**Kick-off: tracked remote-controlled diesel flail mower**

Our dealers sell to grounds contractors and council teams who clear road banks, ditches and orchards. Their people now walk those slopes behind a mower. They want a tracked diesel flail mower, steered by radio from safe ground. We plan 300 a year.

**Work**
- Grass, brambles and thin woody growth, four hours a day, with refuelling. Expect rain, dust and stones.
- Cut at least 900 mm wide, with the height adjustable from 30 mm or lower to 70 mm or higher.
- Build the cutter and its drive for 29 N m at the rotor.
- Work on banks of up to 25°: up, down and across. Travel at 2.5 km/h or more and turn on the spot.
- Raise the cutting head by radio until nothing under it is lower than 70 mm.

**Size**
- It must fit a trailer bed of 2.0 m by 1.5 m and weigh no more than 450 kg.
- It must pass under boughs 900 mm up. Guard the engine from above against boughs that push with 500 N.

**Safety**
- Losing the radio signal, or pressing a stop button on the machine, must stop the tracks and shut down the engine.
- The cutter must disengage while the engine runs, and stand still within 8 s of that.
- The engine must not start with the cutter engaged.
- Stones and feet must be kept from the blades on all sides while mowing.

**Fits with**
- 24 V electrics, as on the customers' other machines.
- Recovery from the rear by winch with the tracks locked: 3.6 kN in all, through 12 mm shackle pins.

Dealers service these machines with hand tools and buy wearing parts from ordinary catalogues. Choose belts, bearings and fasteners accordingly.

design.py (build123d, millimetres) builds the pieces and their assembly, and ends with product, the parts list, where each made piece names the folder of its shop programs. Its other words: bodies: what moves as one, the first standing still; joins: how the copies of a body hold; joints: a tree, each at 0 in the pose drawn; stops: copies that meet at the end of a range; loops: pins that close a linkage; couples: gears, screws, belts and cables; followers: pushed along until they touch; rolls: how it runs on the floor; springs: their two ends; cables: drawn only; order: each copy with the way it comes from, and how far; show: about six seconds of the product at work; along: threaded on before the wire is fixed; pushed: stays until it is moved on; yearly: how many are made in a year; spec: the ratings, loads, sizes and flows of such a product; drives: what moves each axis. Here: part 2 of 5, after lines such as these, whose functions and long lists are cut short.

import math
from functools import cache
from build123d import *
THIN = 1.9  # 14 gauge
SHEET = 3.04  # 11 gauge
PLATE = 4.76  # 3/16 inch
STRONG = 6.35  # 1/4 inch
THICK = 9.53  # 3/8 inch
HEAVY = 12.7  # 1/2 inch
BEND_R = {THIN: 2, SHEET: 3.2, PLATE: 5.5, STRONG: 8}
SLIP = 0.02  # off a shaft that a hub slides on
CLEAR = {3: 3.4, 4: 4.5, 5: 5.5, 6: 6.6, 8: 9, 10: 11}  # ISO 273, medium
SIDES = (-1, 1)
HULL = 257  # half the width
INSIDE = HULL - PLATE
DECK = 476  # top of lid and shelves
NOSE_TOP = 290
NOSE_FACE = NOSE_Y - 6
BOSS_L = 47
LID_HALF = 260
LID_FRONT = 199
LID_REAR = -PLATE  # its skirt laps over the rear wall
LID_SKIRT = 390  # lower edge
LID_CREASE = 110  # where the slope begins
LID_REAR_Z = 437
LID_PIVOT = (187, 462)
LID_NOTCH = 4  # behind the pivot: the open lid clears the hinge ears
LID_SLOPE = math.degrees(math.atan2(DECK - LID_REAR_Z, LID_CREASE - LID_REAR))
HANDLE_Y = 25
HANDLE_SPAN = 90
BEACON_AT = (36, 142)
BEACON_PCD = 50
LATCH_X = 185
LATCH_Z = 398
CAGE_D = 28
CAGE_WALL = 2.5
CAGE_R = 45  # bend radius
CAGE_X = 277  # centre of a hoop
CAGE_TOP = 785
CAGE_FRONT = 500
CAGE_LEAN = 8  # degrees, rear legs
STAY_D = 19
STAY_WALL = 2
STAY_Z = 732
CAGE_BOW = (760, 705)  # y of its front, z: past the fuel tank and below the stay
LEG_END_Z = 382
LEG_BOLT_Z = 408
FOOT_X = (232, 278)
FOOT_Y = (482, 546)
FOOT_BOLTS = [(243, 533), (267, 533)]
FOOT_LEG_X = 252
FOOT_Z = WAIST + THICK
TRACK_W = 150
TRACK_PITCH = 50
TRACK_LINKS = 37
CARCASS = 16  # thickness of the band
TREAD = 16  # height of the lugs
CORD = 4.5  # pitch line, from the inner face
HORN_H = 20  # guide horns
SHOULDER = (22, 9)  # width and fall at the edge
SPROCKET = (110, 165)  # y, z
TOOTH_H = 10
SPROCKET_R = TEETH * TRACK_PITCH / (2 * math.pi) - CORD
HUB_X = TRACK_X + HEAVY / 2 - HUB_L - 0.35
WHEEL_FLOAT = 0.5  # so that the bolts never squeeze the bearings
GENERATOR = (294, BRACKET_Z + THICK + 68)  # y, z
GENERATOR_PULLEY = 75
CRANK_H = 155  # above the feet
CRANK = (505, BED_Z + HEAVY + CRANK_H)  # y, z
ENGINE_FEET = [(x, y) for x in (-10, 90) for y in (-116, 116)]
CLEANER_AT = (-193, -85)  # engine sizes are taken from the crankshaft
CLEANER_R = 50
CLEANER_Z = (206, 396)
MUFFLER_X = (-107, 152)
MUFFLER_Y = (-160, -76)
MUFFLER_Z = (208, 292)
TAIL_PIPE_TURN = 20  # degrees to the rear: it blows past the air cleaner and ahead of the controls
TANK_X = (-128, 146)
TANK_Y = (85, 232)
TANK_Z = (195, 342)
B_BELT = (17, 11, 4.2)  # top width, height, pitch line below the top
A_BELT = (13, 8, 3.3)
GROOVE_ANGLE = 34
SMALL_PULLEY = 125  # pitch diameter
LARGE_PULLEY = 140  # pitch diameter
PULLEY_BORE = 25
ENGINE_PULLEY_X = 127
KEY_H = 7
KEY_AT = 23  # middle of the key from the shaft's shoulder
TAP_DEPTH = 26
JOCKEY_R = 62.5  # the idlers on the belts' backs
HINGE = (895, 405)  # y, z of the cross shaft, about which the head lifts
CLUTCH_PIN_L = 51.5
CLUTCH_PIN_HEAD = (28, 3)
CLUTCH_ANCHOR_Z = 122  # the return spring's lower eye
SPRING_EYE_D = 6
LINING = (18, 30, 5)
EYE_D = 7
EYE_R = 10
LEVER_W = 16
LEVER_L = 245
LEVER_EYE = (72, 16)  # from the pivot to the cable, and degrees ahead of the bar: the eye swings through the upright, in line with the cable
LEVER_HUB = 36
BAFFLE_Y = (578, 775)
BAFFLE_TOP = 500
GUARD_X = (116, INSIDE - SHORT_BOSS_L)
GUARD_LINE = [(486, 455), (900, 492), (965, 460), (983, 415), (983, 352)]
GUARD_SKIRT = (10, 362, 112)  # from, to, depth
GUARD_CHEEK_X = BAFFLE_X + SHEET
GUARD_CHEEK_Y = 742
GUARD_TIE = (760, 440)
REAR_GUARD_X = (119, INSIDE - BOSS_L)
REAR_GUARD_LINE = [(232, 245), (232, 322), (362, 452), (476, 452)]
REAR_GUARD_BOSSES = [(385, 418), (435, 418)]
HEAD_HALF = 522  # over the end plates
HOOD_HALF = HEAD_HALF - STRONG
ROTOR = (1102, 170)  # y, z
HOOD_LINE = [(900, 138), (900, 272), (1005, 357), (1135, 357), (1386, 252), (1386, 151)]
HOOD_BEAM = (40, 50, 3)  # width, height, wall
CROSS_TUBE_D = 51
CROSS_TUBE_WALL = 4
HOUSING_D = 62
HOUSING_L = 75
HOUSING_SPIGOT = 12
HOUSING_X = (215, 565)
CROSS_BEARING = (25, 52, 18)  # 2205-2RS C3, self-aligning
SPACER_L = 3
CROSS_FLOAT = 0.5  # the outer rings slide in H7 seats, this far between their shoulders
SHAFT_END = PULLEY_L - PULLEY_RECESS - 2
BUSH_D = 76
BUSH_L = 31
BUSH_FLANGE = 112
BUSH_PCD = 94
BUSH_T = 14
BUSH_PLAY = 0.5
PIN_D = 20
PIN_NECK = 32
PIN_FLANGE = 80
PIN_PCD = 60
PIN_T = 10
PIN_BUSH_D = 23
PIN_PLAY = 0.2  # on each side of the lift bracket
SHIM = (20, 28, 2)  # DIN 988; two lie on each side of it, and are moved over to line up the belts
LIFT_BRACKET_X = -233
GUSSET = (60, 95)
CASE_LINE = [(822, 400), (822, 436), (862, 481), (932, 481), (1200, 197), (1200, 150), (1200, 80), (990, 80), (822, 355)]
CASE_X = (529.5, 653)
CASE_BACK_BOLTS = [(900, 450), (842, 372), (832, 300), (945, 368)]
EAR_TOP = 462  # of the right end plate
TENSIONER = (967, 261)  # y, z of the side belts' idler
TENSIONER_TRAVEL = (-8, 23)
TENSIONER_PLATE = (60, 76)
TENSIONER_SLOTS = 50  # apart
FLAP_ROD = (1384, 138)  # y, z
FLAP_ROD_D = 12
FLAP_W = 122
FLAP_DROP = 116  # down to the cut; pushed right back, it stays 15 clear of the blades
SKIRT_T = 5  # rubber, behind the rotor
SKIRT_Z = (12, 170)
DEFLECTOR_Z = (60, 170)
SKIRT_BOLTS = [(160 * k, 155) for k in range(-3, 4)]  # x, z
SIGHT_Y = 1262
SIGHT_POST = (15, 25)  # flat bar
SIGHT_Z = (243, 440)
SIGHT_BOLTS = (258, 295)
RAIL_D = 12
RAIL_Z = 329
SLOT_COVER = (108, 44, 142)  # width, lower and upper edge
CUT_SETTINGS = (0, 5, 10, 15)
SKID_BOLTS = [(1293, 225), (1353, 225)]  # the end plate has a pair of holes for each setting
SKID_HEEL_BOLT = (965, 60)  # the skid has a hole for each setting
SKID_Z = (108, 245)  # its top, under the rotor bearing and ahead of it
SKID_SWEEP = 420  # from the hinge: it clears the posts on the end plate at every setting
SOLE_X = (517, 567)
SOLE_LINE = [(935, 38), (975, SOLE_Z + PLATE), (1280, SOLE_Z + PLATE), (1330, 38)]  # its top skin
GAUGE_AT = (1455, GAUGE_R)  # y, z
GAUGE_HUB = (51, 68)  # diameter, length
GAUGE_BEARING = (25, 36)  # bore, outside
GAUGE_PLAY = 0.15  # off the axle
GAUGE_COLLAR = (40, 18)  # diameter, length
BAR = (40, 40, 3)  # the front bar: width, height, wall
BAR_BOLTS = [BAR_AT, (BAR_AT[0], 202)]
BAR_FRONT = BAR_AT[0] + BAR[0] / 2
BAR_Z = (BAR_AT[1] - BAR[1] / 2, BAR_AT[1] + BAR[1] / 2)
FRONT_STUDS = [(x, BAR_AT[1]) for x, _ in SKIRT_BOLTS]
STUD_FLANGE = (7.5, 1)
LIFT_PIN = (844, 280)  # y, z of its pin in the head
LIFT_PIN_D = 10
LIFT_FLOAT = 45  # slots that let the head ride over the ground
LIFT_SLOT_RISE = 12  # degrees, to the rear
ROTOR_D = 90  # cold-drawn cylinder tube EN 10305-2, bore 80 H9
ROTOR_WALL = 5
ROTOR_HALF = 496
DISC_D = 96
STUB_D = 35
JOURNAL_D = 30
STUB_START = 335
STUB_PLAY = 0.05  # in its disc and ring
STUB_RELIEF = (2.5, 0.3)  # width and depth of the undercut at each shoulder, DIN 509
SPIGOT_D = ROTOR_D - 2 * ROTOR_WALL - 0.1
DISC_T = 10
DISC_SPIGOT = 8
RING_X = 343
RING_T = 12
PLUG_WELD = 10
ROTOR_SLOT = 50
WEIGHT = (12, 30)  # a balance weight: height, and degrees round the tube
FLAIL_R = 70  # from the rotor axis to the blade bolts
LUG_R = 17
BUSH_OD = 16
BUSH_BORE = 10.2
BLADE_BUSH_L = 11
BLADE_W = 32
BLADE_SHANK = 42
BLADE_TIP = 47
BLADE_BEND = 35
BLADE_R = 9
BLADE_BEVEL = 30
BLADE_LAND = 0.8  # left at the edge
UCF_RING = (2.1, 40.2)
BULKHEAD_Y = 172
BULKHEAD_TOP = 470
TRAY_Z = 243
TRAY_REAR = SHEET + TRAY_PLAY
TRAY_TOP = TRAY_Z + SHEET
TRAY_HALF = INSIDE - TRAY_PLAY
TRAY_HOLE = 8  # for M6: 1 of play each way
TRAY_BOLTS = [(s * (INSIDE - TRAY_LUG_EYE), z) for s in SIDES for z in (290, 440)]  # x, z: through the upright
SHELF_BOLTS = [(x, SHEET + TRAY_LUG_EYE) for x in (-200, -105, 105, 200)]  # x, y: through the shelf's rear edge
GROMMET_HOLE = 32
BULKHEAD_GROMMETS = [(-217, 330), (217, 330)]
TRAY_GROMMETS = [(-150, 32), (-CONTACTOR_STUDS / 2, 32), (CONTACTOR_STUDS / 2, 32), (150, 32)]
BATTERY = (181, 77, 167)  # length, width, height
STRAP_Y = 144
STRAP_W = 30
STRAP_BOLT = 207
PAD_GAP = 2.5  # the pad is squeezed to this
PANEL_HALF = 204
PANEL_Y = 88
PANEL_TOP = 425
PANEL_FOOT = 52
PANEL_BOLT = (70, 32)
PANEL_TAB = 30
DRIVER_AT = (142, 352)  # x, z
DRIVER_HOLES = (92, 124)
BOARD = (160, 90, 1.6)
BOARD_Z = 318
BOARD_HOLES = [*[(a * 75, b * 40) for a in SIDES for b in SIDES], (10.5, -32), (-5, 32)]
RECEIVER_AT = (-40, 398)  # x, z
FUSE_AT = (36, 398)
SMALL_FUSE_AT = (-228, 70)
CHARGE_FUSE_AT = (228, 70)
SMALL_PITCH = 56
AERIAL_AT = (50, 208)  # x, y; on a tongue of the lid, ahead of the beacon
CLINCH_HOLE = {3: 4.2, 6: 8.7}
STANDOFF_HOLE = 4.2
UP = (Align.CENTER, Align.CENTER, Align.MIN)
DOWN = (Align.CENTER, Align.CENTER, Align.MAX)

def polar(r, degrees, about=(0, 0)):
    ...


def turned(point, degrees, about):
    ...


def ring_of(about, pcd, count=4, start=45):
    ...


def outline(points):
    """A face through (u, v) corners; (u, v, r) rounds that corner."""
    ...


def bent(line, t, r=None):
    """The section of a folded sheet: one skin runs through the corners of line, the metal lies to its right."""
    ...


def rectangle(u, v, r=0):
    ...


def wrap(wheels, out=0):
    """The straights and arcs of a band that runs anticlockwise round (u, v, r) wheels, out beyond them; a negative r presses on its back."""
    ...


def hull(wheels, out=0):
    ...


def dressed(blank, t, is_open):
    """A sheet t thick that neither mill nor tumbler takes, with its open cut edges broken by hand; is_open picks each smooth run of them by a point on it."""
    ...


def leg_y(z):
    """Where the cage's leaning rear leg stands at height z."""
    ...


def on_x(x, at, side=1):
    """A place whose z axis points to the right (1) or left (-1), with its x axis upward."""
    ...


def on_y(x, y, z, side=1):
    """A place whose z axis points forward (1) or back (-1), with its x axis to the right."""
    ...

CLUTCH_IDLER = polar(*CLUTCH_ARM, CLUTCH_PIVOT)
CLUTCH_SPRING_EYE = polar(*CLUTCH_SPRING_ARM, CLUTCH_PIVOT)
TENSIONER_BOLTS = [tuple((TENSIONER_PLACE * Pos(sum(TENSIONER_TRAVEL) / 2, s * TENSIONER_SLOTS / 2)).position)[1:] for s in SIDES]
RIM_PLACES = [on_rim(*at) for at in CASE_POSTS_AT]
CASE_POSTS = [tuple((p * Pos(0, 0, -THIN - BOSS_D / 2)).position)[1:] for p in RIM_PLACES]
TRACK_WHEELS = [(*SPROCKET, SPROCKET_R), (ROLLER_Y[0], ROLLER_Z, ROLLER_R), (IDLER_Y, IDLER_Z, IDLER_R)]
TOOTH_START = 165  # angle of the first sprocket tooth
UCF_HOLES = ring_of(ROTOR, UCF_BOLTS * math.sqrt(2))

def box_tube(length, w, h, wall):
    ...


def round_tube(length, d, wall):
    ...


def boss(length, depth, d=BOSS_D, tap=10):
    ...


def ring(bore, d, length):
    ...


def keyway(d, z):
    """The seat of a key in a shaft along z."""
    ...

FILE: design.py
def make_clutch_pin():
    with BuildPart() as pin:
        Cylinder(PIN_D / 2 - 0.03, CLUTCH_PIN_L, align=UP)
        chamfer(pin.edges().group_by(Axis.Z)[-1], 0.6)
        Cylinder(CLUTCH_PIN_HEAD[0] / 2, CLUTCH_PIN_HEAD[1], align=DOWN)
        with Locations((0, 0, CLUTCH_PIN_L)):
            Hole(10 / 2, TAP_DEPTH)
    return pin.part


def make_brake_shoe():
    with BuildPart() as shoe:
        with BuildSketch():
            RectangleRounded(*LINING[:2], 1)
        extrude(amount=PLATE)
    return shoe.part


def make_tensioner_plate():
    with BuildPart() as plate:
        with BuildSketch():
            RectangleRounded(*TENSIONER_PLATE, 8)
            with GridLocations(0, TENSIONER_SLOTS, 1, 2):
                SlotCenterToCenter(TENSIONER_TRAVEL[1] - TENSIONER_TRAVEL[0], CLEAR[8], mode=Mode.SUBTRACT)
        extrude(amount=STRONG)
    return plate.part


SPRING_D = 22
SPRING_WIRE = 2.5
SPRING_COILS = 28
SPRING_FREE = 109  # from hook to hook; at 1.9 N/mm and 25 N of initial tension it pulls 148 N with the clutch in, and 98 N on the brake


def hook_seat(t):
    """How far from an eye's middle the hook's wire lies when it bears on both edges of a plate t thick."""
    inside = SPRING_D / 2 - SPRING_WIRE
    return (SPRING_EYE_D - SPRING_WIRE) / 2 - inside + math.sqrt(inside ** 2 - (t / 2) ** 2)


SPRING_ENDS = (CLUTCH_ANCHOR_Z + hook_seat(STRONG), CLUTCH_SPRING_EYE[1] - hook_seat(THICK))
LEVER_SPRING_D = 16
LEVER_WIRE = 2
LEVER_COILS = 3
LEVER_FREE = 22
LEVER_FITTED = 18


def make_lever_spring():  # it keeps the lever in the notches of its gate
    return ring(LEVER_SPRING_D - 2 * LEVER_WIRE, LEVER_SPRING_D, LEVER_FITTED)


def make_clutch_spring():  # it pulls the idler off and the brake on; its hooks, in the eyes of arm and lug, are drawn as part of the tube
    return ring(SPRING_D - 2 * SPRING_WIRE, SPRING_D, SPRING_ENDS[1] - SPRING_ENDS[0])


def make_clutch_lever():
    """Flat bar, with a tang for the knob and an eye for the cable."""
    eye = polar(LEVER_EYE[0], 90 - LEVER_EYE[1])
    with BuildPart() as lever:
        with BuildSketch(Plane.YZ):
            add(outline([(-LEVER_W / 2, 0), (LEVER_W / 2, 0), (LEVER_W / 2, LEVER_L - 75), (5, LEVER_L - 40), (5, LEVER_L, 2), (-5, LEVER_L, 2),
                         (-5, LEVER_L - 40), (-LEVER_W / 2, LEVER_L - 75)]))
            add(hull([(0, 0, LEVER_HUB / 2), (*eye, EYE_R)]))
            Circle(10.6 / 2, mode=Mode.SUBTRACT)
            with Locations(eye):
                Circle(EYE_D / 2, mode=Mode.SUBTRACT)
        extrude(amount=STRONG)
    return lever.part


def belt_guard_blank():
    (y0, z0), (y1, z1) = GUARD_LINE[:2]
    slope, fold = math.atan2(z1 - z0, y1 - y0), BEND_R[SHEET] + SHEET
    across = Plane((0, y0, z0), x_dir=(1, 0, 0), z_dir=(0, -math.cos(slope), -math.sin(slope)))
    with BuildPart() as guard:
        with BuildSketch(Plane.YZ.offset(GUARD_X[0])):
            add(bent(GUARD_LINE, SHEET))
        extrude(amount=GUARD_X[1] - GUARD_X[0] - fold)
        with BuildSketch(across.offset(-GUARD_SKIRT[0])):
            add(bent([(GUARD_X[1] - fold - 1, 0), (GUARD_X[1], 0), (GUARD_X[1], -GUARD_SKIRT[2])], SHEET))
        extrude(amount=GUARD_SKIRT[0] - GUARD_SKIRT[1])
        with BuildSketch():  # it lifts out past baffle and tank
            add(rectangle((0, TANK_X[1] + 3), (BAFFLE_Y[0] - 3, GUARD_CHEEK_Y)))
            add(rectangle((0, GUARD_CHEEK_X + SHEET), (GUARD_CHEEK_Y, GUARD_LINE[-1][0])))
        extrude(amount=BAFFLE_TOP, mode=Mode.SUBTRACT)
    return guard.part


def make_belt_guard():
    return dressed(belt_guard_blank(), SHEET, lambda p: p.X < sum(GUARD_X) / 2 or p.Y > GUARD_LINE[1][0])


def make_guard_cheek():
    (y0, z0), (y1, z1) = GUARD_LINE[:2]
    fold, low = BEND_R[SHEET] + SHEET, NOSE_TOP + 6
    with BuildPart() as cheek:
        with BuildSketch(Plane.YZ):
            add(outline([(GUARD_CHEEK_Y, z0 + (GUARD_CHEEK_Y - y0) * (z1 - z0) / (y1 - y0)), *[(*p, fold) for p in GUARD_LINE[1:-1]], GUARD_LINE[-1],
                         (940, 316, 40), (HINGE[0], 303, 40), (NOSE_FACE, low, 40), (GUARD_CHEEK_Y, low, 6)]))
            with Locations(GUARD_TIE):
                Circle(CLINCH_HOLE[6] / 2, mode=Mode.SUBTRACT)
        extrude(amount=SHEET)
    return cheek.part


def make_generator_guard():
    with BuildPart() as guard:
        with BuildSketch(Plane.YZ.offset(REAR_GUARD_X[0])):
            add(bent(REAR_GUARD_LINE, THIN))
        extrude(amount=REAR_GUARD_X[1] - REAR_GUARD_X[0] - THIN)
    return guard.part


def make_generator_cheek():
    low, first, last = REAR_GUARD_BOSSES[0][1] - 16, REAR_GUARD_LINE[0], REAR_GUARD_LINE[-1]
    with BuildPart() as cheek:
        with BuildSketch(Plane.YZ):
            add(outline([first, *[(*p, BEND_R[THIN] + THIN) for p in REAR_GUARD_LINE[1:-1]], last, (last[0], low, 4), (365, low, 10), (345, first[1], 6)]))
            with Locations(*REAR_GUARD_BOSSES):
                Circle(CLEAR[10] / 2, mode=Mode.SUBTRACT)
        extrude(amount=THIN)
    return cheek.part


# ---------------------------------------------------------------- head
def hood_blank():
    with BuildPart() as hood:
        with BuildSketch(Plane.YZ):
            add(bent(HOOD_LINE, SHEET))
        extrude(amount=HOOD_HALF, both=True)
        with BuildSketch(Plane.XZ.offset(-HOOD_LINE[0][0])):
            with Locations(*SKIRT_BOLTS):
                Circle(CLEAR[6] / 2)
        extrude(amount=-SHEET, mode=Mode.SUBTRACT)
    return hood.part


def make_hood():
    return dressed(hood_blank(), SHEET, lambda p: any(math.dist((p.Y, p.Z), end) < SHEET + 0.01 for end in (HOOD_LINE[0], HOOD_LINE[-1])))


def skirt_strip(half, z, t, bolts, hole=CLEAR[6]):
    with BuildPart() as strip:
        with BuildSketch():
            add(rectangle((1 - half, half - 1), z, 3))
            with Locations(*bolts):
                Circle(hole / 2, mode=Mode.SUBTRACT)
        extrude(amount=t)
    return strip.part


def make_rear_skirt():
    return skirt_strip(HOOD_HALF, SKIRT_Z, SKIRT_T, SKIRT_BOLTS)


def make_rear_deflector():  # it clamps the skirt, takes the stones and keeps feet out
    return skirt_strip(HOOD_HALF, DEFLECTOR_Z, SHEET, SKIRT_BOLTS)


def make_front_skirt():  # at every setting it hangs from above the flaps' edge to below the blades' tips
    return skirt_strip(HEAD_HALF, (SKIRT_Z[0], BAR_Z[1]), SKIRT_T, FRONT_STUDS, STUD_FLANGE[0] + 0.5)


def make_front_strip():  # it clamps the skirt
    return skirt_strip(HEAD_HALF, BAR_Z, SHEET, FRONT_STUDS)


def make_front_bar():  # it ties the skids, carries the front skirt and keeps legs away from the rotor
    return box_tube(2 * (HEAD_HALF - THICK), *BAR)


def make_bar_end():
    with BuildPart() as end:
        with BuildSketch(Plane.YZ):
            add(rectangle((BAR_FRONT - BAR[0], BAR_FRONT), (BAR_Z[0], BAR_BOLTS[1][1] + 13), 4))
            with Locations(*BAR_BOLTS):
                Circle(10 / 2, mode=Mode.SUBTRACT)
        extrude(amount=THICK)
    return end.part


def make_hood_beam():
    return box_tube(2 * HOOD_HALF, *HOOD_BEAM)


def end_plate(side):
    """The rotor comes up through the slot; the right plate rises to carry the cross tube."""
    low, y = 42, ROTOR[0]
    top = [(1003, 364, 15), (852, 280, 10)] if side < 0 else [(1000, 364, 30), (925, EAR_TOP, 45), (838, EAR_TOP, 45), (816, 288, 10)]
    with BuildPart() as plate:
        with BuildSketch(Plane.YZ):
            add(outline([(852, 212, 10), (890, 170, 10), (890, 62, 15), (915, low, 15), (y - ROTOR_SLOT / 2, low, 4),
                         (y - ROTOR_SLOT / 2, ROTOR[1] + ROTOR_SLOT / 2, ROTOR_SLOT / 2),
                         (y + ROTOR_SLOT / 2, ROTOR[1] + ROTOR_SLOT / 2, ROTOR_SLOT / 2), (y + ROTOR_SLOT / 2, low, 4), (1340, low, 20),
                         (1400, 100, 20), (1400, 254, 15), (1138, 364, 15), *top]))
            with Locations(*UCF_HOLES, SKID_HEEL_BOLT, *[turned(at, -a, HINGE) for at in SKID_BOLTS for a in CUT_SETTINGS]):
                Circle(CLEAR[10] / 2, mode=Mode.SUBTRACT)
            with Locations(FLAP_ROD):
                Circle(FLAP_ROD_D / 2 + 0.2, mode=Mode.SUBTRACT)
            if side > 0:
                with Locations(HINGE):
                    Circle(HOUSING_D / 2 + 0.15, mode=Mode.SUBTRACT)
                with Locations(*CASE_BACK_BOLTS):
                    Circle(CLEAR[8] / 2, mode=Mode.SUBTRACT)
                with Locations(*TENSIONER_BOLTS):
                    Circle(8 / 2, mode=Mode.SUBTRACT)
            else:
                add(hull([(SIGHT_Y, RAIL_Z, 14), (SIGHT_Y, RAIL_Z - 50, 22)]))
                with Locations((SIGHT_Y, RAIL_Z)):
                    Circle(RAIL_D / 2 + 0.3, mode=Mode.SUBTRACT)
        extrude(amount=STRONG)
    return plate.part


def make_left_end_plate():
    return end_plate(-1)


def make_right_end_plate():
    return end_plate(1)


def on_hood(share):
    """A point of the hood's rear slope, where the hinge brackets stand."""
    a, b = (Vector(*p) for p in HOOD_LINE[1:3])
    return tuple(a + (b - a) * share)[:2]


def make_lift_bracket():  # the head's left hinge
    at = lambda y, z, r: (HINGE[0] + y, HINGE[1] + z, r)
    heel = (HOOD_LINE[1][0] - HOOD_BEAM[0] + 6, HOOD_LINE[1][1])
    with BuildPart() as bracket:
        with BuildSketch(Plane.YZ):
            add(outline([heel, HOOD_LINE[1], on_hood(0.95), at(25, 30, 25), at(-29, 30, 25)]))
            with Locations(HINGE):
                Circle(PIN_BUSH_D / 2, mode=Mode.SUBTRACT)
        extrude(amount=HEAVY / 2, both=True)
    return bracket.part


def make_lift_lug():  # the actuator pushes on the front end of its slot
    (y, z), beam, half = LIFT_PIN, HOOD_LINE[1][0] - HOOD_BEAM[0], 16
    tail = [(*turned((y - LIFT_FLOAT - half, z + s * half), -LIFT_SLOT_RISE, LIFT_PIN), 15) for s in SIDES]
    with BuildPart() as lug:
        with BuildSketch(Plane.YZ):
            add(outline([tail[0], (y - 4, z - half, 10), (beam, z - 42), (beam, HOOD_LINE[1][1]), HOOD_LINE[1], on_hood(0.3), (y, z + half, 40), tail[1]]))
            with Locations(polar(LIFT_FLOAT / 2, 180 - LIFT_SLOT_RISE, LIFT_PIN)):
                SlotOverall(LIFT_FLOAT + LIFT_PIN_D + 0.3, LIFT_PIN_D + 0.3, rotation=-LIFT_SLOT_RISE, mode=Mode.SUBTRACT)
        extrude(amount=STRONG / 2, both=True)
    return lug.part


def make_tube_bracket():
    with BuildPart() as bracket:
        with BuildSketch(Plane.YZ):
            add(outline([on_hood(0.06), on_hood(0.85), (HINGE[0] + 24, HINGE[1] + 50, 36), (HINGE[0] - 58, HINGE[1] + 34, 36),
                         (HINGE[0] - 36, HINGE[1] - 44, 30)]))
            with Locations(HINGE):
                Circle(HOUSING_D / 2 + 0.15, mode=Mode.SUBTRACT)
        extrude(amount=THICK)
    return bracket.part


def make_gusset():
    with BuildPart() as gusset:
        with BuildSketch():
            Polygon((0, 0), (0, GUSSET[1]), (-6, GUSSET[1]), (-GUSSET[0], 6), (-GUSSET[0], 0), align=None)
        extrude(amount=PLATE)
    return gusset.part


def make_cross_tube():
    return round_tube(HOUSING_X[1] - HOUSING_X[0] - 2 * HOUSING_L - CROSS_FLOAT, CROSS_TUBE_D, CROSS_TUBE_WALL)


def make_bearing_housing():
    """One at each end of the cross tube; the inner one is also the head's right journal."""
    seat, wide = CROSS_BEARING[1] + SLIP, CROSS_BEARING[2]
    spigot, end = CROSS_TUBE_D / 2 - CROSS_TUBE_WALL - 0.2, -HOUSING_L - HOUSING_SPIGOT
    with BuildPart() as housing:
        with BuildSketch(Plane.XZ):
            add(outline([(17, end), (spigot - 1, end), (spigot, end + 1), (spigot, -HOUSING_L), (HOUSING_D / 2 - 1, -HOUSING_L),
                         (HOUSING_D / 2, 1 - HOUSING_L), (HOUSING_D / 2, -1), (HOUSING_D / 2 - 1, 0),
                         (seat / 2 + 0.5, 0), (seat / 2, -0.5), (seat / 2, -wide), (23, -wide), (23, -wide - 3), (17, -wide - 3)]))
        revolve(axis=Axis.Z)
    return housing.part


NIPPLE_PLACE = on_y(0, BUSH_FLANGE / 2, BUSH_T / 2)


def make_hinge_bush():
    bore = (HOUSING_D + BUSH_PLAY) / 2
    with BuildPart() as bush:
        with BuildSketch(Plane.XZ):
            add(outline([(bore, BUSH_T - BUSH_L), (BUSH_D / 2 - 1, BUSH_T - BUSH_L), (BUSH_D / 2, BUSH_T - BUSH_L + 1), (BUSH_D / 2, 0),
                         (BUSH_FLANGE / 2, 0), (BUSH_FLANGE / 2, BUSH_T - 1),
                         (BUSH_FLANGE / 2 - 1, BUSH_T), (bore + 1, BUSH_T), (bore, BUSH_T - 1)]))
        revolve(axis=Axis.Z)
        with Locations(*ring_of((0, 0), BUSH_PCD)):
            Hole(8 / 2)
        with Locations(NIPPLE_PLACE):  # grease way
            Cylinder(6 / 2, 10, align=DOWN, mode=Mode.SUBTRACT)
            Cylinder(5 / 2, BUSH_FLANGE / 2, align=DOWN, mode=Mode.SUBTRACT)
    return bush.part


PIN_X = HULL + THICK
PIN_SHOULDER = PIN_X + LIFT_BRACKET_X - HEAVY / 2 - 2 * SHIM[2] - PIN_PLAY
PIN_END = PIN_SHOULDER + HEAVY + 4 * SHIM[2] + 2 * PIN_PLAY


def make_hinge_pin():
    journal = PIN_D / 2 - 0.03
    with BuildPart() as pin:
        with BuildSketch(Plane.XZ):
            add(outline([(0, -PIN_END), (journal - 0.6, -PIN_END), (journal, 0.6 - PIN_END), (journal, -PIN_SHOULDER),
                         (PIN_NECK / 2 - 1, -PIN_SHOULDER), (PIN_NECK / 2, 1 - PIN_SHOULDER), (PIN_NECK / 2, 0),
                         (PIN_FLANGE / 2, 0), (PIN_FLANGE / 2, PIN_T - 1), (PIN_FLANGE / 2 - 1, PIN_T), (0, PIN_T)]))
        revolve(axis=Axis.Z)
        with Locations(*ring_of((0, 0), PIN_PCD)):
            Hole(CLEAR[8] / 2)
        with Locations((0, 0, -PIN_END)):
            Cylinder(10 / 2, TAP_DEPTH, align=UP, mode=Mode.SUBTRACT)
    return pin.part


def make_skid():  # it shuts the side under the end plate at every setting
    heel, *flat, toe = SOLE_LINE
    (low, top), nose, waist = SKID_Z, BAR_FRONT + SKIRT_T + SHEET, ROTOR[0]
    with BuildPart() as skid:
        with BuildSketch(Plane.YZ):
            add(outline([(waist, low), (nose, low), (nose, BAR_BOLTS[1][1] + 14, 15), (SKID_BOLTS[1][0] + 30, top, 40), (waist, top)]))
            with Locations(HINGE):
                Circle(SKID_SWEEP, mode=Mode.SUBTRACT)
            add(outline([heel, *[(*p, BEND_R[PLATE]) for p in flat], toe, (GAUGE_AT[0] + 10, toe[1], 20), (nose, toe[1] + 30, 20), (nose, low),
                         (heel[0], low, 10)]))
            with Locations(*SKID_BOLTS, *BAR_BOLTS, *[turned(SKID_HEEL_BOLT, a, HINGE) for a in CUT_SETTINGS]):
                Circle(CLEAR[10] / 2, mode=Mode.SUBTRACT)
            with Locations(GAUGE_AT):
                Circle(GAUGE_COLLAR[0] / 2 + 0.15, mode=Mode.SUBTRACT)
        extrude(amount=STRONG)
    return skid.part


def sole_blank():
    with BuildPart() as sole:
        with BuildSketch(Plane.YZ):
            add(bent(SOLE_LINE, PLATE))
        extrude(amount=SOLE_X[1] - SOLE_X[0])
    return sole.part


def make_skid_sole():
    return dressed(sole_blank(), PLATE, lambda p: not 1 < p.X < SOLE_X[1] - SOLE_X[0] - 1)


GAUGE_AXLE_L = GAUGE_COLLAR[1] + GAUGE_HUB[1] + WHEEL_FLOAT


def make_gauge_axle():
    with BuildPart() as axle:
        add(boss(GAUGE_AXLE_L, TAP_DEPTH, GAUGE_BEARING[0] - GAUGE_PLAY))
        Cylinder(GAUGE_COLLAR[0] / 2, GAUGE_COLLAR[1], align=UP)
    return axle.part


def make_slot_cover():  # it shuts the end plate's slot under the rotor
    (wide, *z), y = SLOT_COVER, ROTOR[0]
    with BuildPart() as cover:
        with BuildSketch(Plane.YZ):
            add(rectangle((y - wide / 2, y + wide / 2), z, 8))
            with Locations(*UCF_HOLES[2:]):
                Circle(CLEAR[10] / 2, mode=Mode.SUBTRACT)
        extrude(amount=SHEET)
    return cover.part


def make_sight_post():  # it marks the edge of the cut
    with BuildPart() as post:
        with Locations((0, 0, SIGHT_Z[0])):
            Box(*SIGHT_POST, SIGHT_Z[1] - SIGHT_Z[0], align=UP)
        with BuildSketch(Plane.YZ):
            with Locations(*[(0, z) for z in SIGHT_BOLTS]):
                Circle(CLEAR[10] / 2)
        extrude(amount=SIGHT_POST[0], both=True, mode=Mode.SUBTRACT)
    return post.part


def make_hood_rail():
    with BuildPart() as rail:
        Cylinder(RAIL_D / 2, 2 * HEAD_HALF + BOSS_L + 5, align=UP)
    return rail.part


FLAP_CURL = FLAP_ROD_D / 2 + 0.5
FLAP_PIN_X = HOOD_HALF - 2.5


def make_flap():
    with BuildPart() as flap:
        with BuildSketch(Plane.YZ):
            Circle(FLAP_CURL + THIN)
            Circle(FLAP_CURL, mode=Mode.SUBTRACT)
            Rectangle(FLAP_ROD_D, FLAP_ROD_D, align=Align.MAX, mode=Mode.SUBTRACT)
            with Locations((-FLAP_CURL, 0)):
                Rectangle(THIN, FLAP_DROP, align=Align.MAX)
        extrude(amount=FLAP_W / 2, both=True)
    return flap.part


def make_flap_rod():
    with BuildPart() as rod:
        Cylinder(FLAP_ROD_D / 2, 2 * HEAD_HALF - 2, rotation=(0, 90, 0))
        with GridLocations(2 * FLAP_PIN_X, 0, 2, 1):
            Hole(4 / 2)
    return rod.part


def make_flap_lug():  # they carry the rod between the flaps
    (y, z), lip = FLAP_ROD, (HOOD_LINE[-1][0] - SHEET, HOOD_LINE[-1][1])
    with BuildPart() as lug:
        with BuildSketch(Plane.YZ):
            add(outline([(lip[0], lip[1] + 45), (y - 14, lip[1] + 25, 10), (y - 14, z - 14, 13), (y + 14, z - 14, 13), (y + 14, lip[1], 5), lip]))
            with Locations(FLAP_ROD):
                Circle(FLAP_ROD_D / 2 + 0.5, mode=Mode.SUBTRACT)
        extrude(amount=PLATE / 2, both=True)
    return lug.part


def case_rim(line):
    with BuildPart() as rim:
        with BuildSketch(Plane.YZ):
            add(bent(line, THIN))
        extrude(amount=CASE_X[1] - CASE_X[0])
    return rim.part


def upper_rim_blank():
    return case_rim(CASE_LINE[:6])


def make_case_upper_rim():
    return dressed(upper_rim_blank(), THIN, lambda p: p.X < 1)


def lower_rim_blank():
    with BuildPart() as rim:
        add(case_rim(CASE_LINE[5:] + CASE_LINE[:1]))
        with Locations((-CASE_X[0], 0)), Locations(*RIM_PLACES):
            Cylinder(CLEAR[6] / 2, 4 * THIN, mode=Mode.SUBTRACT)
    return rim.part


def make_case_lower_rim():
    return dressed(lower_rim_blank(), THIN, lambda p: p.X < 1)

def make_case_back():  # it shuts the case above the end plate
    with BuildPart() as back:
        with BuildSketch(Plane.YZ):
            add(outline([(*p, 4) for p in [*CASE_LINE[1:4], (1055, 349), (845, 349), (845, 288), (CASE_LINE[0][0], 288)]]))
            with Locations(HINGE):
                Circle(HOUSING_D / 2 + 3, mode=Mode.SUBTRACT)
            with Locations(*CASE_BACK_BOLTS):
                Circle(CLEAR[8] / 2, mode=Mode.SUBTRACT)
        extrude(amount=THIN)
    return back.part


def make_case_face():
    with BuildPart() as face:
        with BuildSketch(Plane.YZ):
            add(outline([(*p, BEND_R[THIN] + THIN) for p in CASE_LINE[1:5] + CASE_LINE[6:]]))
            with Locations(*CASE_POSTS):
                Circle(CLEAR[10] / 2, mode=Mode.SUBTRACT)
        extrude(amount=THIN)
    return face.part


# ---------------------------------------------------------------- rotor
def make_rotor_tube():
    with BuildPart() as tube:
        add(round_tube(2 * ROTOR_HALF, ROTOR_D, ROTOR_WALL))
        with GridLocations(2 * RING_X, 0, 2, 1):  # for the rings' plug welds
            Hole(PLUG_WELD / 2)
    return tube.part


def make_rotor_disc():  # its spigot centres the stub in the tube, and its rim keeps grass from wrapping into the bearing
    with BuildPart() as disc:
        Cylinder(SPIGOT_D / 2, DISC_SPIGOT, align=DOWN)
        chamfer(disc.edges().group_by(Axis.Z)[0], 1)
        Cylinder(DISC_D / 2, DISC_T, align=UP)
        Hole((STUB_D + STUB_PLAY) / 2)
    return disc.part


def make_rotor_ring():  # it centres the stub's inner end
    return ring(STUB_D + STUB_PLAY, SPIGOT_D, RING_T)


PULLEY_X = HOUSING_X[1] + SPACER_L
ROTOR_FLOAT = 2  # between the idle bearing and its shoulder


def stub_seats(driven):
    """Diameter, start and end of the journal, and of the pulley's seat."""
    shoulder, end = HEAD_HALF + UCF_RING[0] - STUB_START - ROTOR_FLOAT * (not driven), PULLEY_X - STUB_START
    return [(JOURNAL_D - SLIP, shoulder, end)] + [(PULLEY_BORE - SLIP, end, end + SHAFT_END)] * driven


def stub(driven, stock=0):
    """stock: what the lathe leaves on the seats for the grinder."""
    _, shoulder, end = stub_seats(driven)[0]
    with BuildPart() as part:
        Cylinder((JOURNAL_D - SLIP) / 2 + stock, end, align=UP)
        chamfer(part.edges().group_by(Axis.Z)[-1], 0.5 + stock)
        Cylinder(STUB_D / 2, shoulder, align=UP)
        if driven:
            Cylinder((PULLEY_BORE - SLIP) / 2 + stock, end + SHAFT_END, align=UP)
            chamfer(part.edges().group_by(Axis.Z)[-1], 1 + stock)
            extrude(keyway(PULLEY_BORE, end + KEY_AT), amount=KEY_H, mode=Mode.SUBTRACT)
            with Locations((0, 0, end + SHAFT_END)):
                Hole(10 / 2, TAP_DEPTH)
        for d, start, _ in stub_seats(driven):
            with Locations((0, 0, start)):
                add(ring(d - 2 * STUB_RELIEF[1], STUB_D, STUB_RELIEF[0]), mode=Mode.SUBTRACT)
    return part.part


def make_idle_stub():
    return stub(False)


def make_drive_stub():
    return stub(True)


def make_rotor_lug():
    with BuildPart() as lug:
        with BuildSketch(Plane.YZ):
            add(hull([(0, FLAIL_R, LUG_R), (0, ROTOR_D / 2 - 22, 21.5)]))
            Circle(ROTOR_D / 2, mode=Mode.SUBTRACT)
            with Locations((0, FLAIL_R)):
                Circle(10.3 / 2, mode=Mode.SUBTRACT)
        extrude(amount=STRONG / 2, both=True)
    return lug.part


def make_balance_weight():
    high, angle = WEIGHT
    with BuildPart() as weight:
        with BuildSketch(Plane.YZ):
            Circle(ROTOR_D / 2 + high)
            Circle(ROTOR_D / 2, mode=Mode.SUBTRACT)
            add(outline([(0, 0), *[polar(ROTOR_D, 90 + s * angle / 2) for s in SIDES]]), mode=Mode.INTERSECT)
        extrude(amount=THICK / 2, both=True)
    return weight.part


def make_blade_bush():
    return ring(BUSH_BORE, BUSH_OD, BLADE_BUSH_L)


BLADE_EYE = Plane((0, 0, 0), x_dir=(-math.cos(math.radians(BLADE_BEND)), 0, -math.sin(math.radians(BLADE_BEND))),
                  z_dir=(-math.sin(math.radians(BLADE_BEND)), 0, math.cos(math.radians(BLADE_BEND)))).location * Pos(BLADE_SHANK, 0, 0)


def blade_blank():
    """Half of a Y: the tip lies along +x, the shank falls away from it."""
    heel = polar(BLADE_SHANK, 180 + BLADE_BEND)
    with BuildPart() as blank:
        with BuildSketch(Plane.XZ):
            add(bent([heel, (0, 0), (BLADE_TIP, 0)], PLATE, BLADE_R))
        extrude(amount=BLADE_W / 2, both=True)
        with Locations(BLADE_EYE):
            Cylinder(BLADE_W / 2, PLATE, align=DOWN)
            Cylinder(BUSH_OD / 2 + 0.25, PLATE, align=DOWN, mode=Mode.SUBTRACT)
    return blank.part


def make_blade():
    run = (PLATE + 1) / math.tan(math.radians(BLADE_BEVEL))
    with BuildPart() as blade:
        add(blade_blank())
        with BuildSketch(Plane.YZ.offset(-BLADE_SHANK / 2)):  # both edges are ground, so that a worn blade can be turned
            for s in SIDES:
                add(outline([(s * BLADE_W / 2, BLADE_LAND - PLATE), (s * BLADE_W / 2, BLADE_LAND + 1), (s * (BLADE_W / 2 - run), BLADE_LAND + 1)]))
        extrude(amount=BLADE_SHANK + BLADE_TIP, mode=Mode.SUBTRACT)
    return blade.part


# ---------------------------------------------------------------- cage and lid
def hoop_line(side):
    return [(side * CAGE_X, leg_y(LEG_END_Z), LEG_END_Z), (side * CAGE_X, leg_y(CAGE_TOP), CAGE_TOP), (side * CAGE_X, CAGE_FRONT, CAGE_TOP),
            (side * FOOT_LEG_X, CAGE_FRONT, FOOT_Z + PLATE / 2)]


def cage_hoop(side):
    corners = [Vector(p) for p in hoop_line(side)]
    with BuildPart() as hoop:
        with BuildLine() as path:
            FilletPolyline(*corners, radius=CAGE_R)
        with BuildSketch(Plane(corners[0], x_dir=(1, 0, 0), z_dir=corners[1] - corners[0])):
            Circle(CAGE_D / 2)
            Circle(CAGE_D / 2 - CAGE_WALL, mode=Mode.SUBTRACT)
        sweep(path=path.wire())
        with Locations(Pos(side * CAGE_X, leg_y(LEG_BOLT_Z), LEG_BOLT_Z) * Rot(90 - CAGE_LEAN, 0, 0)):
            Cylinder(CLEAR[8] / 2, 2 * CAGE_D, mode=Mode.SUBTRACT)
    return hoop.part


def make_left_hoop():
    return cage_hoop(-1)


def make_right_hoop():
    return cage_hoop(1)


STAY_HALF = CAGE_X - (CAGE_X - FOOT_LEG_X) * (CAGE_TOP - STAY_Z + STAY_D / 2) / (CAGE_TOP - FOOT_Z - PLATE / 2) - 0.05
BAR_CUT = 4  # how far the sawn ends stop short of the hoops' centre lines
STAY_CUT = 10.5


def coped_tube(half, cut, d, wall):
    with BuildPart() as tube:
        add(round_tube(2 * (half - cut), d, wall))
        with GridLocations(2 * half, 0, 2, 1):
            Cylinder(CAGE_D / 2, 2 * d, mode=Mode.SUBTRACT)
    return tube.part


def make_cage_bar():
    return coped_tube(CAGE_X, BAR_CUT, CAGE_D, CAGE_WALL)


def make_cage_stay():
    return coped_tube(STAY_HALF, STAY_CUT, STAY_D, STAY_WALL)


def make_cage_bow():  # it guards the fuel tank and leaves the filler free
    (front, z), start = CAGE_BOW, CAGE_FRONT + BAR_CUT
    lean, high = CAGE_X - FOOT_LEG_X, CAGE_TOP - FOOT_Z - PLATE / 2
    x = CAGE_X - lean * (CAGE_TOP - z) / high
    with BuildPart() as bow:
        with BuildLine() as path:
            FilletPolyline((-x, start, z), (-x, front, z), (x, front, z), (x, start, z), radius=CAGE_R)
        with BuildSketch(Plane((-x, start, z), x_dir=(1, 0, 0), z_dir=(0, 1, 0))):
            Circle(CAGE_D / 2)
            Circle(CAGE_D / 2 - CAGE_WALL, mode=Mode.SUBTRACT)
        sweep(path=path.wire())
        with Locations(*[Plane((s * x, CAGE_FRONT, z), z_dir=(s * lean, 0, high)).location for s in SIDES]):  # the hoops' front legs
            Cylinder(CAGE_D / 2, 3 * CAGE_D, mode=Mode.SUBTRACT)
    return bow.part


def make_cage_foot():
    with BuildPart() as foot:
        with BuildSketch():
            add(rectangle(FOOT_X, (FOOT_Y[0] - 1.5, FOOT_Y[1]), 4))
            with Locations((FOOT_LEG_X, CAGE_FRONT)):
                Circle(CAGE_D / 2 + 0.3, mode=Mode.SUBTRACT)
            with Locations(*FOOT_BOLTS):
                Circle(CLEAR[8] / 2, mode=Mode.SUBTRACT)
        extrude(amount=PLATE / 2, both=True)
    return foot.part


HANDLE_PLACE = Pos(0, LID_REAR, LID_REAR_Z) * Rot(LID_SLOPE, 0, 0) * Pos(0, HANDLE_Y, 0)
UNDER_CREASE = (LID_CREASE + THIN * math.tan(math.radians(LID_SLOPE / 2)), DECK - THIN)
BEACON_SCREWS = ring_of(BEACON_AT, BEACON_PCD, 3, 270)


def lid_blank():
    with BuildPart() as lid:
        with BuildSketch(Plane.YZ):
            add(bent([(LID_REAR, LID_SKIRT), (LID_REAR, LID_REAR_Z), (LID_CREASE, DECK), (LID_FRONT, DECK)], THIN))
        extrude(amount=LID_HALF, both=True)
        with BuildSketch(Plane.XY.offset(DECK)):  # tongue for the aerial
            add(rectangle((AERIAL_AT[0] - 10, AERIAL_AT[0] + 10), (LID_FRONT - 10, AERIAL_AT[1] + 9), 8))
        extrude(amount=-THIN)
        with BuildSketch(Plane.XY.offset(DECK)):
            with Locations(AERIAL_AT):
                Circle(CLEAR[6] / 2)
            with Locations(*[(s * LID_HALF, LID_FRONT) for s in SIDES]):  # room for the hinge ears
                Rectangle(2 * (LID_HALF - INSIDE + 1), 2 * (LID_FRONT - LID_PIVOT[0] + LID_NOTCH))
            with Locations(*BEACON_SCREWS):
                Circle(CLEAR[5] / 2)
            with Locations(BEACON_AT):
                Circle(6)
        extrude(amount=-THIN, mode=Mode.SUBTRACT)
        with Locations(HANDLE_PLACE), GridLocations(HANDLE_SPAN, 0, 2, 1):
            Cylinder(CLEAR[5] / 2, THIN, align=DOWN, mode=Mode.SUBTRACT)
        with Locations(*[on_y(s * LATCH_X, LID_REAR, LATCH_Z - x, -1) for s in SIDES for x in LATCH_HX]):
            Cylinder(CLINCH_HOLE[3] / 2, THIN, align=DOWN, mode=Mode.SUBTRACT)
    return lid.part


def make_lid():
    return dressed(lid_blank(), THIN, lambda p: abs(p.X) > LID_HALF - 1)


def make_lid_cheek():
    slope, ear = math.radians(LID_SLOPE), DECK - THIN - LID_PIVOT[1]
    crease = (*UNDER_CREASE, BEND_R[THIN])
    corner = (LID_REAR + THIN, LID_REAR_Z + THIN * math.tan(slope) - THIN / math.cos(slope), BEND_R[THIN] + 1)
    with BuildPart() as cheek:
        with BuildSketch(Plane.YZ):
            add(outline([(LID_REAR + THIN, LID_SKIRT + 1), (20, LID_SKIRT + 1, 8), (LID_CREASE, LID_PIVOT[1] - ear, 15),
                         (LID_PIVOT[0] + ear, LID_PIVOT[1] - ear, ear), (LID_PIVOT[0] + ear, DECK - THIN, ear), crease, corner]))
            with Locations(LID_PIVOT):
                Circle(8.4 / 2, mode=Mode.SUBTRACT)
        extrude(amount=THIN)
    return cheek.part


# ---------------------------------------------------------------- inside the rear box
TRAY_NUTS = [(s * x, y) for x, y in (PANEL_BOLT, (STRAP_BOLT, STRAP_Y)) for s in SIDES]
PANEL_FACE = PANEL_Y - PLATE
DRIVER_SCREWS = [(s * DRIVER_AT[0] + a * DRIVER_HOLES[0] / 2, DRIVER_AT[1] + b * DRIVER_HOLES[1] / 2) for s in SIDES for a in SIDES for b in SIDES]
SMALL_SCREWS = [(x + a * SMALL_PITCH / 2, z) for x, z in (RECEIVER_AT, FUSE_AT) for a in SIDES]
SMALL_FUSE_SCREWS = [(x, y + a * SMALL_PITCH / 2) for x, y in (SMALL_FUSE_AT, CHARGE_FUSE_AT) for a in SIDES]
BOARD_SCREWS = [(x, BOARD_Z + z) for x, z in BOARD_HOLES]


def make_battery_tray():
    """The front wall of the box, with the shelf that the batteries stand on."""
    with BuildPart() as tray:
        with BuildSketch(Plane.YZ):
            add(bent([(BULKHEAD_Y, BULKHEAD_TOP), (BULKHEAD_Y, TRAY_Z), (TRAY_REAR, TRAY_Z)], SHEET))
        extrude(amount=TRAY_HALF, both=True)
        with BuildSketch(Plane.XZ.offset(-BULKHEAD_Y)):
            with Locations(*TRAY_BOLTS):
                Circle(TRAY_HOLE / 2)
            with Locations(*BULKHEAD_GROMMETS):
                Circle(GROMMET_HOLE / 2)
        extrude(amount=SHEET, mode=Mode.SUBTRACT)
        with BuildSketch(Plane.XY.offset(TRAY_Z)):
            with Locations(*TRAY_GROMMETS):
                Circle(GROMMET_HOLE / 2)
            with Locations(*SHELF_BOLTS):
                Circle(TRAY_HOLE / 2)
            with Locations(*TRAY_NUTS):
                Circle(CLINCH_HOLE[6] / 2)
            with Locations(*SMALL_FUSE_SCREWS):
                Circle(CLEAR[4] / 2)
        extrude(amount=SHEET, mode=Mode.SUBTRACT)
    return tray.part


def make_battery_strap():
    half, top, end = BATTERY[0] + SHEET + 0.3, BATTERY[2] + PAD_GAP + SHEET, STRAP_BOLT + 12
    with BuildPart() as strap:
        with BuildSketch(Plane.XZ):
            add(bent([(-end, SHEET), (-half, SHEET), (-half, top), (half, top), (half, SHEET), (end, SHEET)], SHEET))
        extrude(amount=STRAP_W / 2, both=True)
        with GridLocations(2 * STRAP_BOLT, 0, 2, 1):
            Hole(CLEAR[6] / 2)
    return strap.part


def make_driver_panel():
    """Aluminium: it cools the motor drivers and keeps the batteries in place."""
    with BuildPart() as panel:
        with BuildSketch(Plane.YZ):
            add(bent([(PANEL_Y, PANEL_TOP), (PANEL_Y, TRAY_TOP), (PANEL_FOOT, TRAY_TOP)], PLATE))
        extrude(amount=PANEL_HALF, both=True)
        with BuildSketch(Plane.XY.offset(TRAY_TOP)):  # tabs that bring its bolts out from under the board
            with Locations(*[(x, y + 6) for x, y in TRAY_NUTS[:2]]):
                RectangleRounded(PANEL_TAB, PANEL_TAB + 10, 5)
        extrude(amount=PLATE)
        with BuildSketch(Plane.XZ.offset(-PANEL_Y)):
            with Locations(*DRIVER_SCREWS, *SMALL_SCREWS):
                Circle(4 / 2)
            with Locations(*BOARD_SCREWS):
                Circle(STANDOFF_HOLE / 2)
        extrude(amount=PLATE, mode=Mode.SUBTRACT)
        with BuildSketch(Plane.XY.offset(TRAY_TOP)):
            with Locations(*TRAY_NUTS[:2]):
                Circle(CLEAR[6] / 2)
        extrude(amount=PLATE, mode=Mode.SUBTRACT)
    return panel.part


def make_control_board():
    with BuildPart() as board:
        with BuildSketch():
            RectangleRounded(*BOARD[:2], 2)
            with Locations(*BOARD_HOLES):
                Circle(3.2 / 2, mode=Mode.SUBTRACT)
        extrude(amount=BOARD[2])
    return board.part


# ---------------------------------------------------------------- bought: tracks and belts
def track_places(shift):
    """One place a pitch along the track's cords: x along it, y across, z outward; shift 0 at the sprocket's teeth."""
    edges = wrap(TRACK_WHEELS, CORD)
    total, last = sum(e.length for e in edges), edges[-1].position_at(1)
    start = (SPROCKET_R + CORD) * math.radians(math.degrees(math.atan2(last.Y - SPROCKET[1], last.X - SPROCKET[0])) % 360 - TOOTH_START)
    places = []
    for k in range(TRACK_LINKS):
        s = ((k + shift) * total / TRACK_LINKS - start) % total
        for edge in edges:
            if s <= edge.length:
                places.append(Plane(edge.position_at(s / edge.length), x_dir=edge.tangent_at(s / edge.length), z_dir=(0, 0, 1)).location * Pos(0,
                    CORD, 0) * Rot(90, 0, 0))
                break
            s -= edge.length
    return places


def make_track():
    """Rubber on steel cords: stepped lugs outside, guide horns and tooth pockets inside. It lies in the xy plane."""
    half, edge = TRACK_W / 2, TRACK_W / 2 - 0.5
    with BuildPart() as link:
        with BuildSketch(Plane.XY.offset(CARCASS - 3)):
            add(outline([(-17, 11), (7, 11), (7, 33), (17, 39), (17, edge), (-7, edge), (-7, 46), (-17, 40)]))
        extrude(amount=TREAD + 3, taper=9)
        with BuildSketch(Plane.YZ):  # the lugs fall away toward the track's edge
            add(outline([(half - SHOULDER[0], CARCASS + TREAD), (half, CARCASS + TREAD), (half, CARCASS + TREAD - SHOULDER[1])]))
        extrude(amount=TRACK_PITCH / 2, both=True, mode=Mode.SUBTRACT)
        with BuildSketch(Plane.XY.offset(3)):
            with Locations((0, 14)):
                Rectangle(20, 11)
        extrude(amount=-HORN_H - 3, taper=5)
        mirror(about=Plane.XZ)
    with BuildPart() as track:
        with BuildSketch():
            add(hull(TRACK_WHEELS, CARCASS))
            add(hull(TRACK_WHEELS), mode=Mode.SUBTRACT)
        extrude(amount=half, both=True)
        with Locations(*track_places(0)):
            Box(28, HEAVY + 3, 2 * TOOTH_H + 3, mode=Mode.SUBTRACT)
        with Locations(*track_places(0.5)):
            add(link.part)
    return track.part


def v_belt(wheels, section):
    """A V-belt in the xy plane, its pitch line round the wheels."""
    # Drawn with its flanks at the grooves' angle all round
    top, high, above = section
    low = top / 2 - high * math.tan(math.radians(GROOVE_ANGLE / 2))
    edges = wrap(wheels)
    way = edges[0].tangent_at(0)
    with BuildPart() as belt:
        with BuildSketch(Plane(edges[0].position_at(0), x_dir=(way.Y, -way.X, 0), z_dir=way)):
            add(outline([(above, -top / 2), (above, top / 2), (above - high, low), (above - high, -low)]))
        sweep(path=Wire(edges))
    return belt.part


def make_engine_belt():
    return v_belt([(*CRANK, SMALL_PULLEY / 2), (*CLUTCH_IDLER, -JOCKEY_R - B_BELT[2]), (*HINGE, LARGE_PULLEY / 2)], B_BELT)


def make_rotor_belt():
    return v_belt([(*HINGE, SMALL_PULLEY / 2), (*TENSIONER, -JOCKEY_R - B_BELT[2]), (*ROTOR, LARGE_PULLEY / 2)], B_BELT)


def make_generator_belt():
    return v_belt([(*GENERATOR, GENERATOR_PULLEY / 2), (*CRANK, SMALL_PULLEY / 2)], A_BELT)


# ---------------------------------------------------------------- bought: the diesel, about its crankshaft
STARTER_AT = (-132, 82)
SOLENOID_AT = (-112, 136)
STARTER_R = 33
SOLENOID_STUDS = 18  # apart: the battery's (30) above, the motor's below
RELAY = (28, 28, 25)  # ISO 7588 mini relay
RELAY_AT = (58, STARTER_AT[0] - STARTER_R - 2 - RELAY[1] / 2, STARTER_AT[1])
RELAY_PINS = 16  # apart
SPADE = (6.3, 0.8, 8)  # DIN 46244 tabs


def make_engine_block():
    with BuildPart() as block:
        with BuildSketch(Plane.YZ.offset(-30)):
            add(rectangle((-96, 96), (15 - CRANK_H, 105), 30))
            add(rectangle((-130, 130), (-CRANK_H, 16 - CRANK_H)))
        extrude(amount=140)
        with BuildSketch(Plane.YZ.offset(-42)):  # flywheel back plate
            Circle(158)
            with Locations(STARTER_AT):
                Circle(44)
            with Locations(SOLENOID_AT):
                Circle(28)
        extrude(amount=12)
        with Locations(on_x(110, (0, 0))):
            Cylinder(45, ENGINE_PULLEY_X - 114, align=UP)
        with Locations((38, 8, 105)):  # finned barrel
            Cylinder(52, 160, align=UP)
            with Locations(*[(0, 0, z) for z in range(20, 150, 16)]):
                Box(130, 128, 4)
        with BuildSketch(Plane.XY.offset(262)):  # head
            add(rectangle((-40, 114), (-62, 74), 14))
            add(rectangle((-88, -30), (-45, 5), 10))
        extrude(amount=44)
        with BuildSketch(Plane.XY.offset(306)):  # rocker cover
            add(rectangle((-14, 80), (-8, 70), 12))
        extrude(amount=54, taper=4)
        fillet(block.edges().group_by(Axis.Z)[-1], 7)
        with Locations((20, -36, 306)):  # injector
            Cylinder(13, 22, align=UP)
            Cylinder(7, 52, align=UP)
            with GridLocations(40, 0, 2, 1):  # studs and nuts of its clamp
                Cylinder(3, 34, align=UP)
                with Locations((0, 0, 26)):
                    Cylinder(5.5, 5, align=UP)
        with BuildSketch(Plane.XY.offset(328)):
            with Locations((20, -36)):
                SlotCenterToCenter(40, 18)
        extrude(amount=4)
        with BuildSketch(Plane.XY.offset(306)):  # flange of the rocker cover
            add(rectangle((-17, 83), (-11, 73), 15))
        extrude(amount=5)
        with BuildSketch(Plane.YZ.offset(-30)):  # bolts of the starter's flange
            with Locations(*[polar(STARTER_R + 6, a, STARTER_AT) for a in (125, 265)]):
                RegularPolygon(4, 6, major_radius=False)
        extrude(amount=6)
        with Locations(*[(x, y, 306) for x, y in ((-26, -48), (62, -48), (100, -48), (100, 58), (-26, 58), (-72, -20))]):
            Cylinder(7.5, 11, align=UP)
        with Locations(on_x(74, (30, 335))):  # decompression lever
            Cylinder(5, 22, align=UP)
        with Locations(*[(x, 96, 70) for x in (-10, 90)]):  # stays of the tank
            Box(20, 6, TANK_Z[0] - 70, align=UP)
        with Locations(*[(x, 130, TANK_Z[0]) for x in (-10, 90)]):
            Box(20, 82, 6, align=DOWN)
        with Locations((40, 96, 40)):  # injection pump
            Box(50, 40, 70, align=(Align.CENTER, Align.MIN, Align.CENTER))
        with Locations(on_x(ENGINE_PULLEY_X - 4, (0, 0))):
            Cylinder(17.55, 150, align=DOWN, mode=Mode.SUBTRACT)
        with Locations(*[(x, y, -CRANK_H) for x, y in ENGINE_FEET]):
            Cylinder(CLEAR[10] / 2, 16, align=UP, mode=Mode.SUBTRACT)
    return block.part


def make_fan_housing():
    with BuildPart() as housing:
        with BuildSketch(Plane.YZ.offset(-138)):
            Circle(158)
        extrude(amount=96)
        fillet(housing.edges().group_by(Axis.X)[0], 32)
        with BuildSketch(Plane.XZ.offset(-80)):  # duct to the barrel
            add(outline([(-132, 100), (-42, 100), (-42, 255), (-100, 255, 20), (-132, 190, 40)]))
        extrude(amount=100)
        with BuildSketch(Plane.XY):  # plain vented cover, where a recoil starter would sit
            add(outline([(-138, 0), (-138, 116), (-146, 116), (-146, 110), (-192, 98, 12), (-192, 0)]))
        revolve(axis=Axis.X)
        with Locations(on_x(-157, (0, 0)), on_x(-174, (0, 0))), PolarLocations(108, 48):  # two rows of air slots
            Box(20, 7, 13, mode=Mode.SUBTRACT)
    return housing.part


def make_fuel_tank():
    with BuildPart() as tank:
        with BuildSketch(Plane.XY.offset(TANK_Z[0])):
            add(rectangle(TANK_X, TANK_Y, 24))
        extrude(amount=TANK_Z[1] - TANK_Z[0])
        fillet(tank.edges().group_by(Axis.Z)[-1], 18)
        with BuildSketch(Plane.XY.offset(TANK_Z[0] + 60)):  # seam
            add(rectangle((TANK_X[0] - 2, TANK_X[1] + 2), (TANK_Y[0] - 2, TANK_Y[1] + 2), 26))
        extrude(amount=3)
    return tank.part


def make_fuel_cap():
    with BuildPart() as cap:
        with Locations((22, 150, TANK_Z[1])):
            Cylinder(20, 8, align=UP)
            with Locations((0, 0, 8)):
                Cylinder(29, 17, align=UP)
                with PolarLocations(32, 10):
                    Cylinder(5, 17, align=UP, mode=Mode.SUBTRACT)
    return cap.part


def make_air_cleaner():
    r, (low, top) = CLEANER_R, CLEANER_Z
    with BuildPart() as cleaner:
        with BuildSketch(Plane.XZ):
            add(outline([(0, low), (r - 2, low, 9), (r - 2, low + 68), (r + 1, low + 70), (r + 1, low + 75), (r - 2, low + 77), (r - 2, low + 130),
                         (r + 1, low + 132), (r + 1, low + 137), (r - 2, low + 139),
                         (r - 2, top - 8), (r, top - 8), (r, top, 4), (r - 14, top), (r - 18, top - 3), (0, top - 3)]))
        revolve(axis=Axis.Z)
        with Locations((0, 0, top - 3)):  # wing nut
            Cylinder(7, 9, align=UP)
            Box(30, 4, 13, align=UP)
        with BuildLine():  # elbow to the inlet port
            elbow = FilletPolyline((0, 0, 292), (52, -20 - CLEANER_AT[1], 292), (-CLEANER_AT[0] - 94, -20 - CLEANER_AT[1], 292), radius=22)
        with BuildSketch(Plane(elbow @ 0, z_dir=elbow % 0)):
            Circle(17)
        sweep(path=elbow)
        with Locations((-CLEANER_AT[0] - 88, -20 - CLEANER_AT[1], 288)):
            Box(8, 50, 46, align=(Align.MAX, Align.CENTER, Align.CENTER))
    return cleaner.part


MUFFLER_SCREWS = [(x, MUFFLER_Z[0] + 36) for x in (-3, 92)]
VENT_X = (-78, -28, 22, 78, 124)
SHIELD_VENTS = [(MUFFLER_Y[0] + 14, VENT_X), (MUFFLER_Y[0] + 44, VENT_X[:2] + VENT_X[3:]), (MUFFLER_Y[1] - 14, VENT_X)]


def make_muffler():
    (y0, y1), (z0, z1) = MUFFLER_Y, MUFFLER_Z
    with BuildPart() as muffler:
        with BuildSketch(Plane.YZ.offset(MUFFLER_X[0])):  # heat shield
            add(bent([(y0, z0), (y0, z1 - 34), (y0 + 30, z1), (y1 - 12, z1), (y1, z1 - 12)], 1.5, 10))
        extrude(amount=MUFFLER_X[1] - MUFFLER_X[0])
        with Locations(*[(x, y, z1 + 1) for y, row in SHIELD_VENTS for x in row]):
            Cylinder(6, 30, align=DOWN, mode=Mode.SUBTRACT)
        with BuildSketch(Plane.YZ.offset(MUFFLER_X[0] + 8)):  # can
            add(rectangle((y0 + 7, y1 - 2), (z0 + 2, z1 - 9), 34))
        extrude(amount=MUFFLER_X[1] - MUFFLER_X[0] - 16)
        with Locations(*[on_y(x, y0 + 1, z) for x, z in MUFFLER_SCREWS]):
            Cylinder(8, 10, align=UP)
        with BuildLine(Plane.XY.offset(z1 - 44)) as tail_pipe:
            knee = (MUFFLER_X[0] - 12, y0 + 28)
            FilletPolyline((MUFFLER_X[0] + 10, knee[1]), knee, polar(23, 180 + TAIL_PIPE_TURN, knee), radius=20)
        with BuildSketch(Plane(on_x(MUFFLER_X[0] + 10, (knee[1], z1 - 44), -1))):
            Circle(15)
            Circle(13, mode=Mode.SUBTRACT)
        sweep(path=tail_pipe.wire())
        with Locations(on_y(70, -62, 270, -1)):  # exhaust flange
            Box(60, 16, 38, align=UP)
    return muffler.part


def make_shield_screw():  # only the head; its shank is inside the bought muffler
    with BuildPart() as screw:
        Cylinder(6, 1.5, align=UP)
        with BuildSketch():
            RegularPolygon(4, 6, major_radius=False)
        extrude(amount=5)
    return screw.part


def make_starter():
    with BuildPart() as starter:
        with Locations(on_x(-30, STARTER_AT)):
            Cylinder(STARTER_R, 132, align=UP)
        fillet(starter.edges().group_by(Axis.X)[-1], 8)
        with Locations(on_x(-30, SOLENOID_AT)):
            Cylinder(26, 42, align=UP)
        with Locations((84, SOLENOID_AT[0], SOLENOID_AT[1] - SOLENOID_STUDS / 2 - 4)):  # strap from the solenoid's lower stud to the motor
            Box(3, 10, 22, align=DOWN)
        with Locations((RELAY_AT[0], RELAY_AT[1] + RELAY[1] / 2, RELAY_AT[2])):  # seat of the relay
            Box(20, 6, 16, align=(Align.CENTER, Align.MIN, Align.CENTER))
    return starter.part


def make_starter_solenoid():
    with BuildPart() as solenoid:
        with Locations(on_x(12, SOLENOID_AT)):
            Cylinder(20, 52, align=UP)
            Cylinder(16, 66, align=UP)
            with GridLocations(SOLENOID_STUDS, 0, 2, 1):
                Cylinder(4, 84, align=UP)
            with Locations((0, 11, 66)):  # terminal 50 of its coil, whose other end is earthed
                Box(*SPADE, align=UP)
    return solenoid.part


def make_starter_relay():
    with BuildPart() as relay:
        Box(*RELAY)
        fillet(relay.edges().filter_by(Axis.Z), 2)
        with Locations((0, 0, RELAY[2] / 2)), GridLocations(RELAY_PINS, 0, 2, 1):  # contacts 30 and 87
            Box(*SPADE, align=UP)
        with Locations(on_x(RELAY[0] / 2, (0, 0))), GridLocations(0, RELAY_PINS, 1, 2):  # coil 85 and 86
            Box(*SPADE, align=UP)
    return relay.part


def make_stop_solenoid():
    with BuildPart() as solenoid:
        with Locations(on_y(40, 136, 40)):
            Cylinder(19, 60, align=UP)
    return solenoid.part


def keyed_shaft(d, shoulder_d, inside, end):
    """An output shaft along z from its shoulder, with a key seat and an M10 end hole."""
    with BuildPart() as shaft:
        Cylinder(d / 2, end, align=UP)
        chamfer(shaft.edges().group_by(Axis.Z)[-1], 1)
        Cylinder(shoulder_d / 2, inside, align=DOWN)
        extrude(keyway(d, KEY_AT), amount=KEY_H, mode=Mode.SUBTRACT)
        with Locations((0, 0, end)):
            Hole(10 / 2, TAP_DEPTH)
    return shaft.part


def make_crankshaft():
    return keyed_shaft(PULLEY_BORE, 35, 153.9, SHAFT_END)


# ---------------------------------------------------------------- bought: gearmotor (z along its shaft, from the side plate; y toward the motor) and generator
GEAR_NOSE = HUB_X - INSIDE - 6
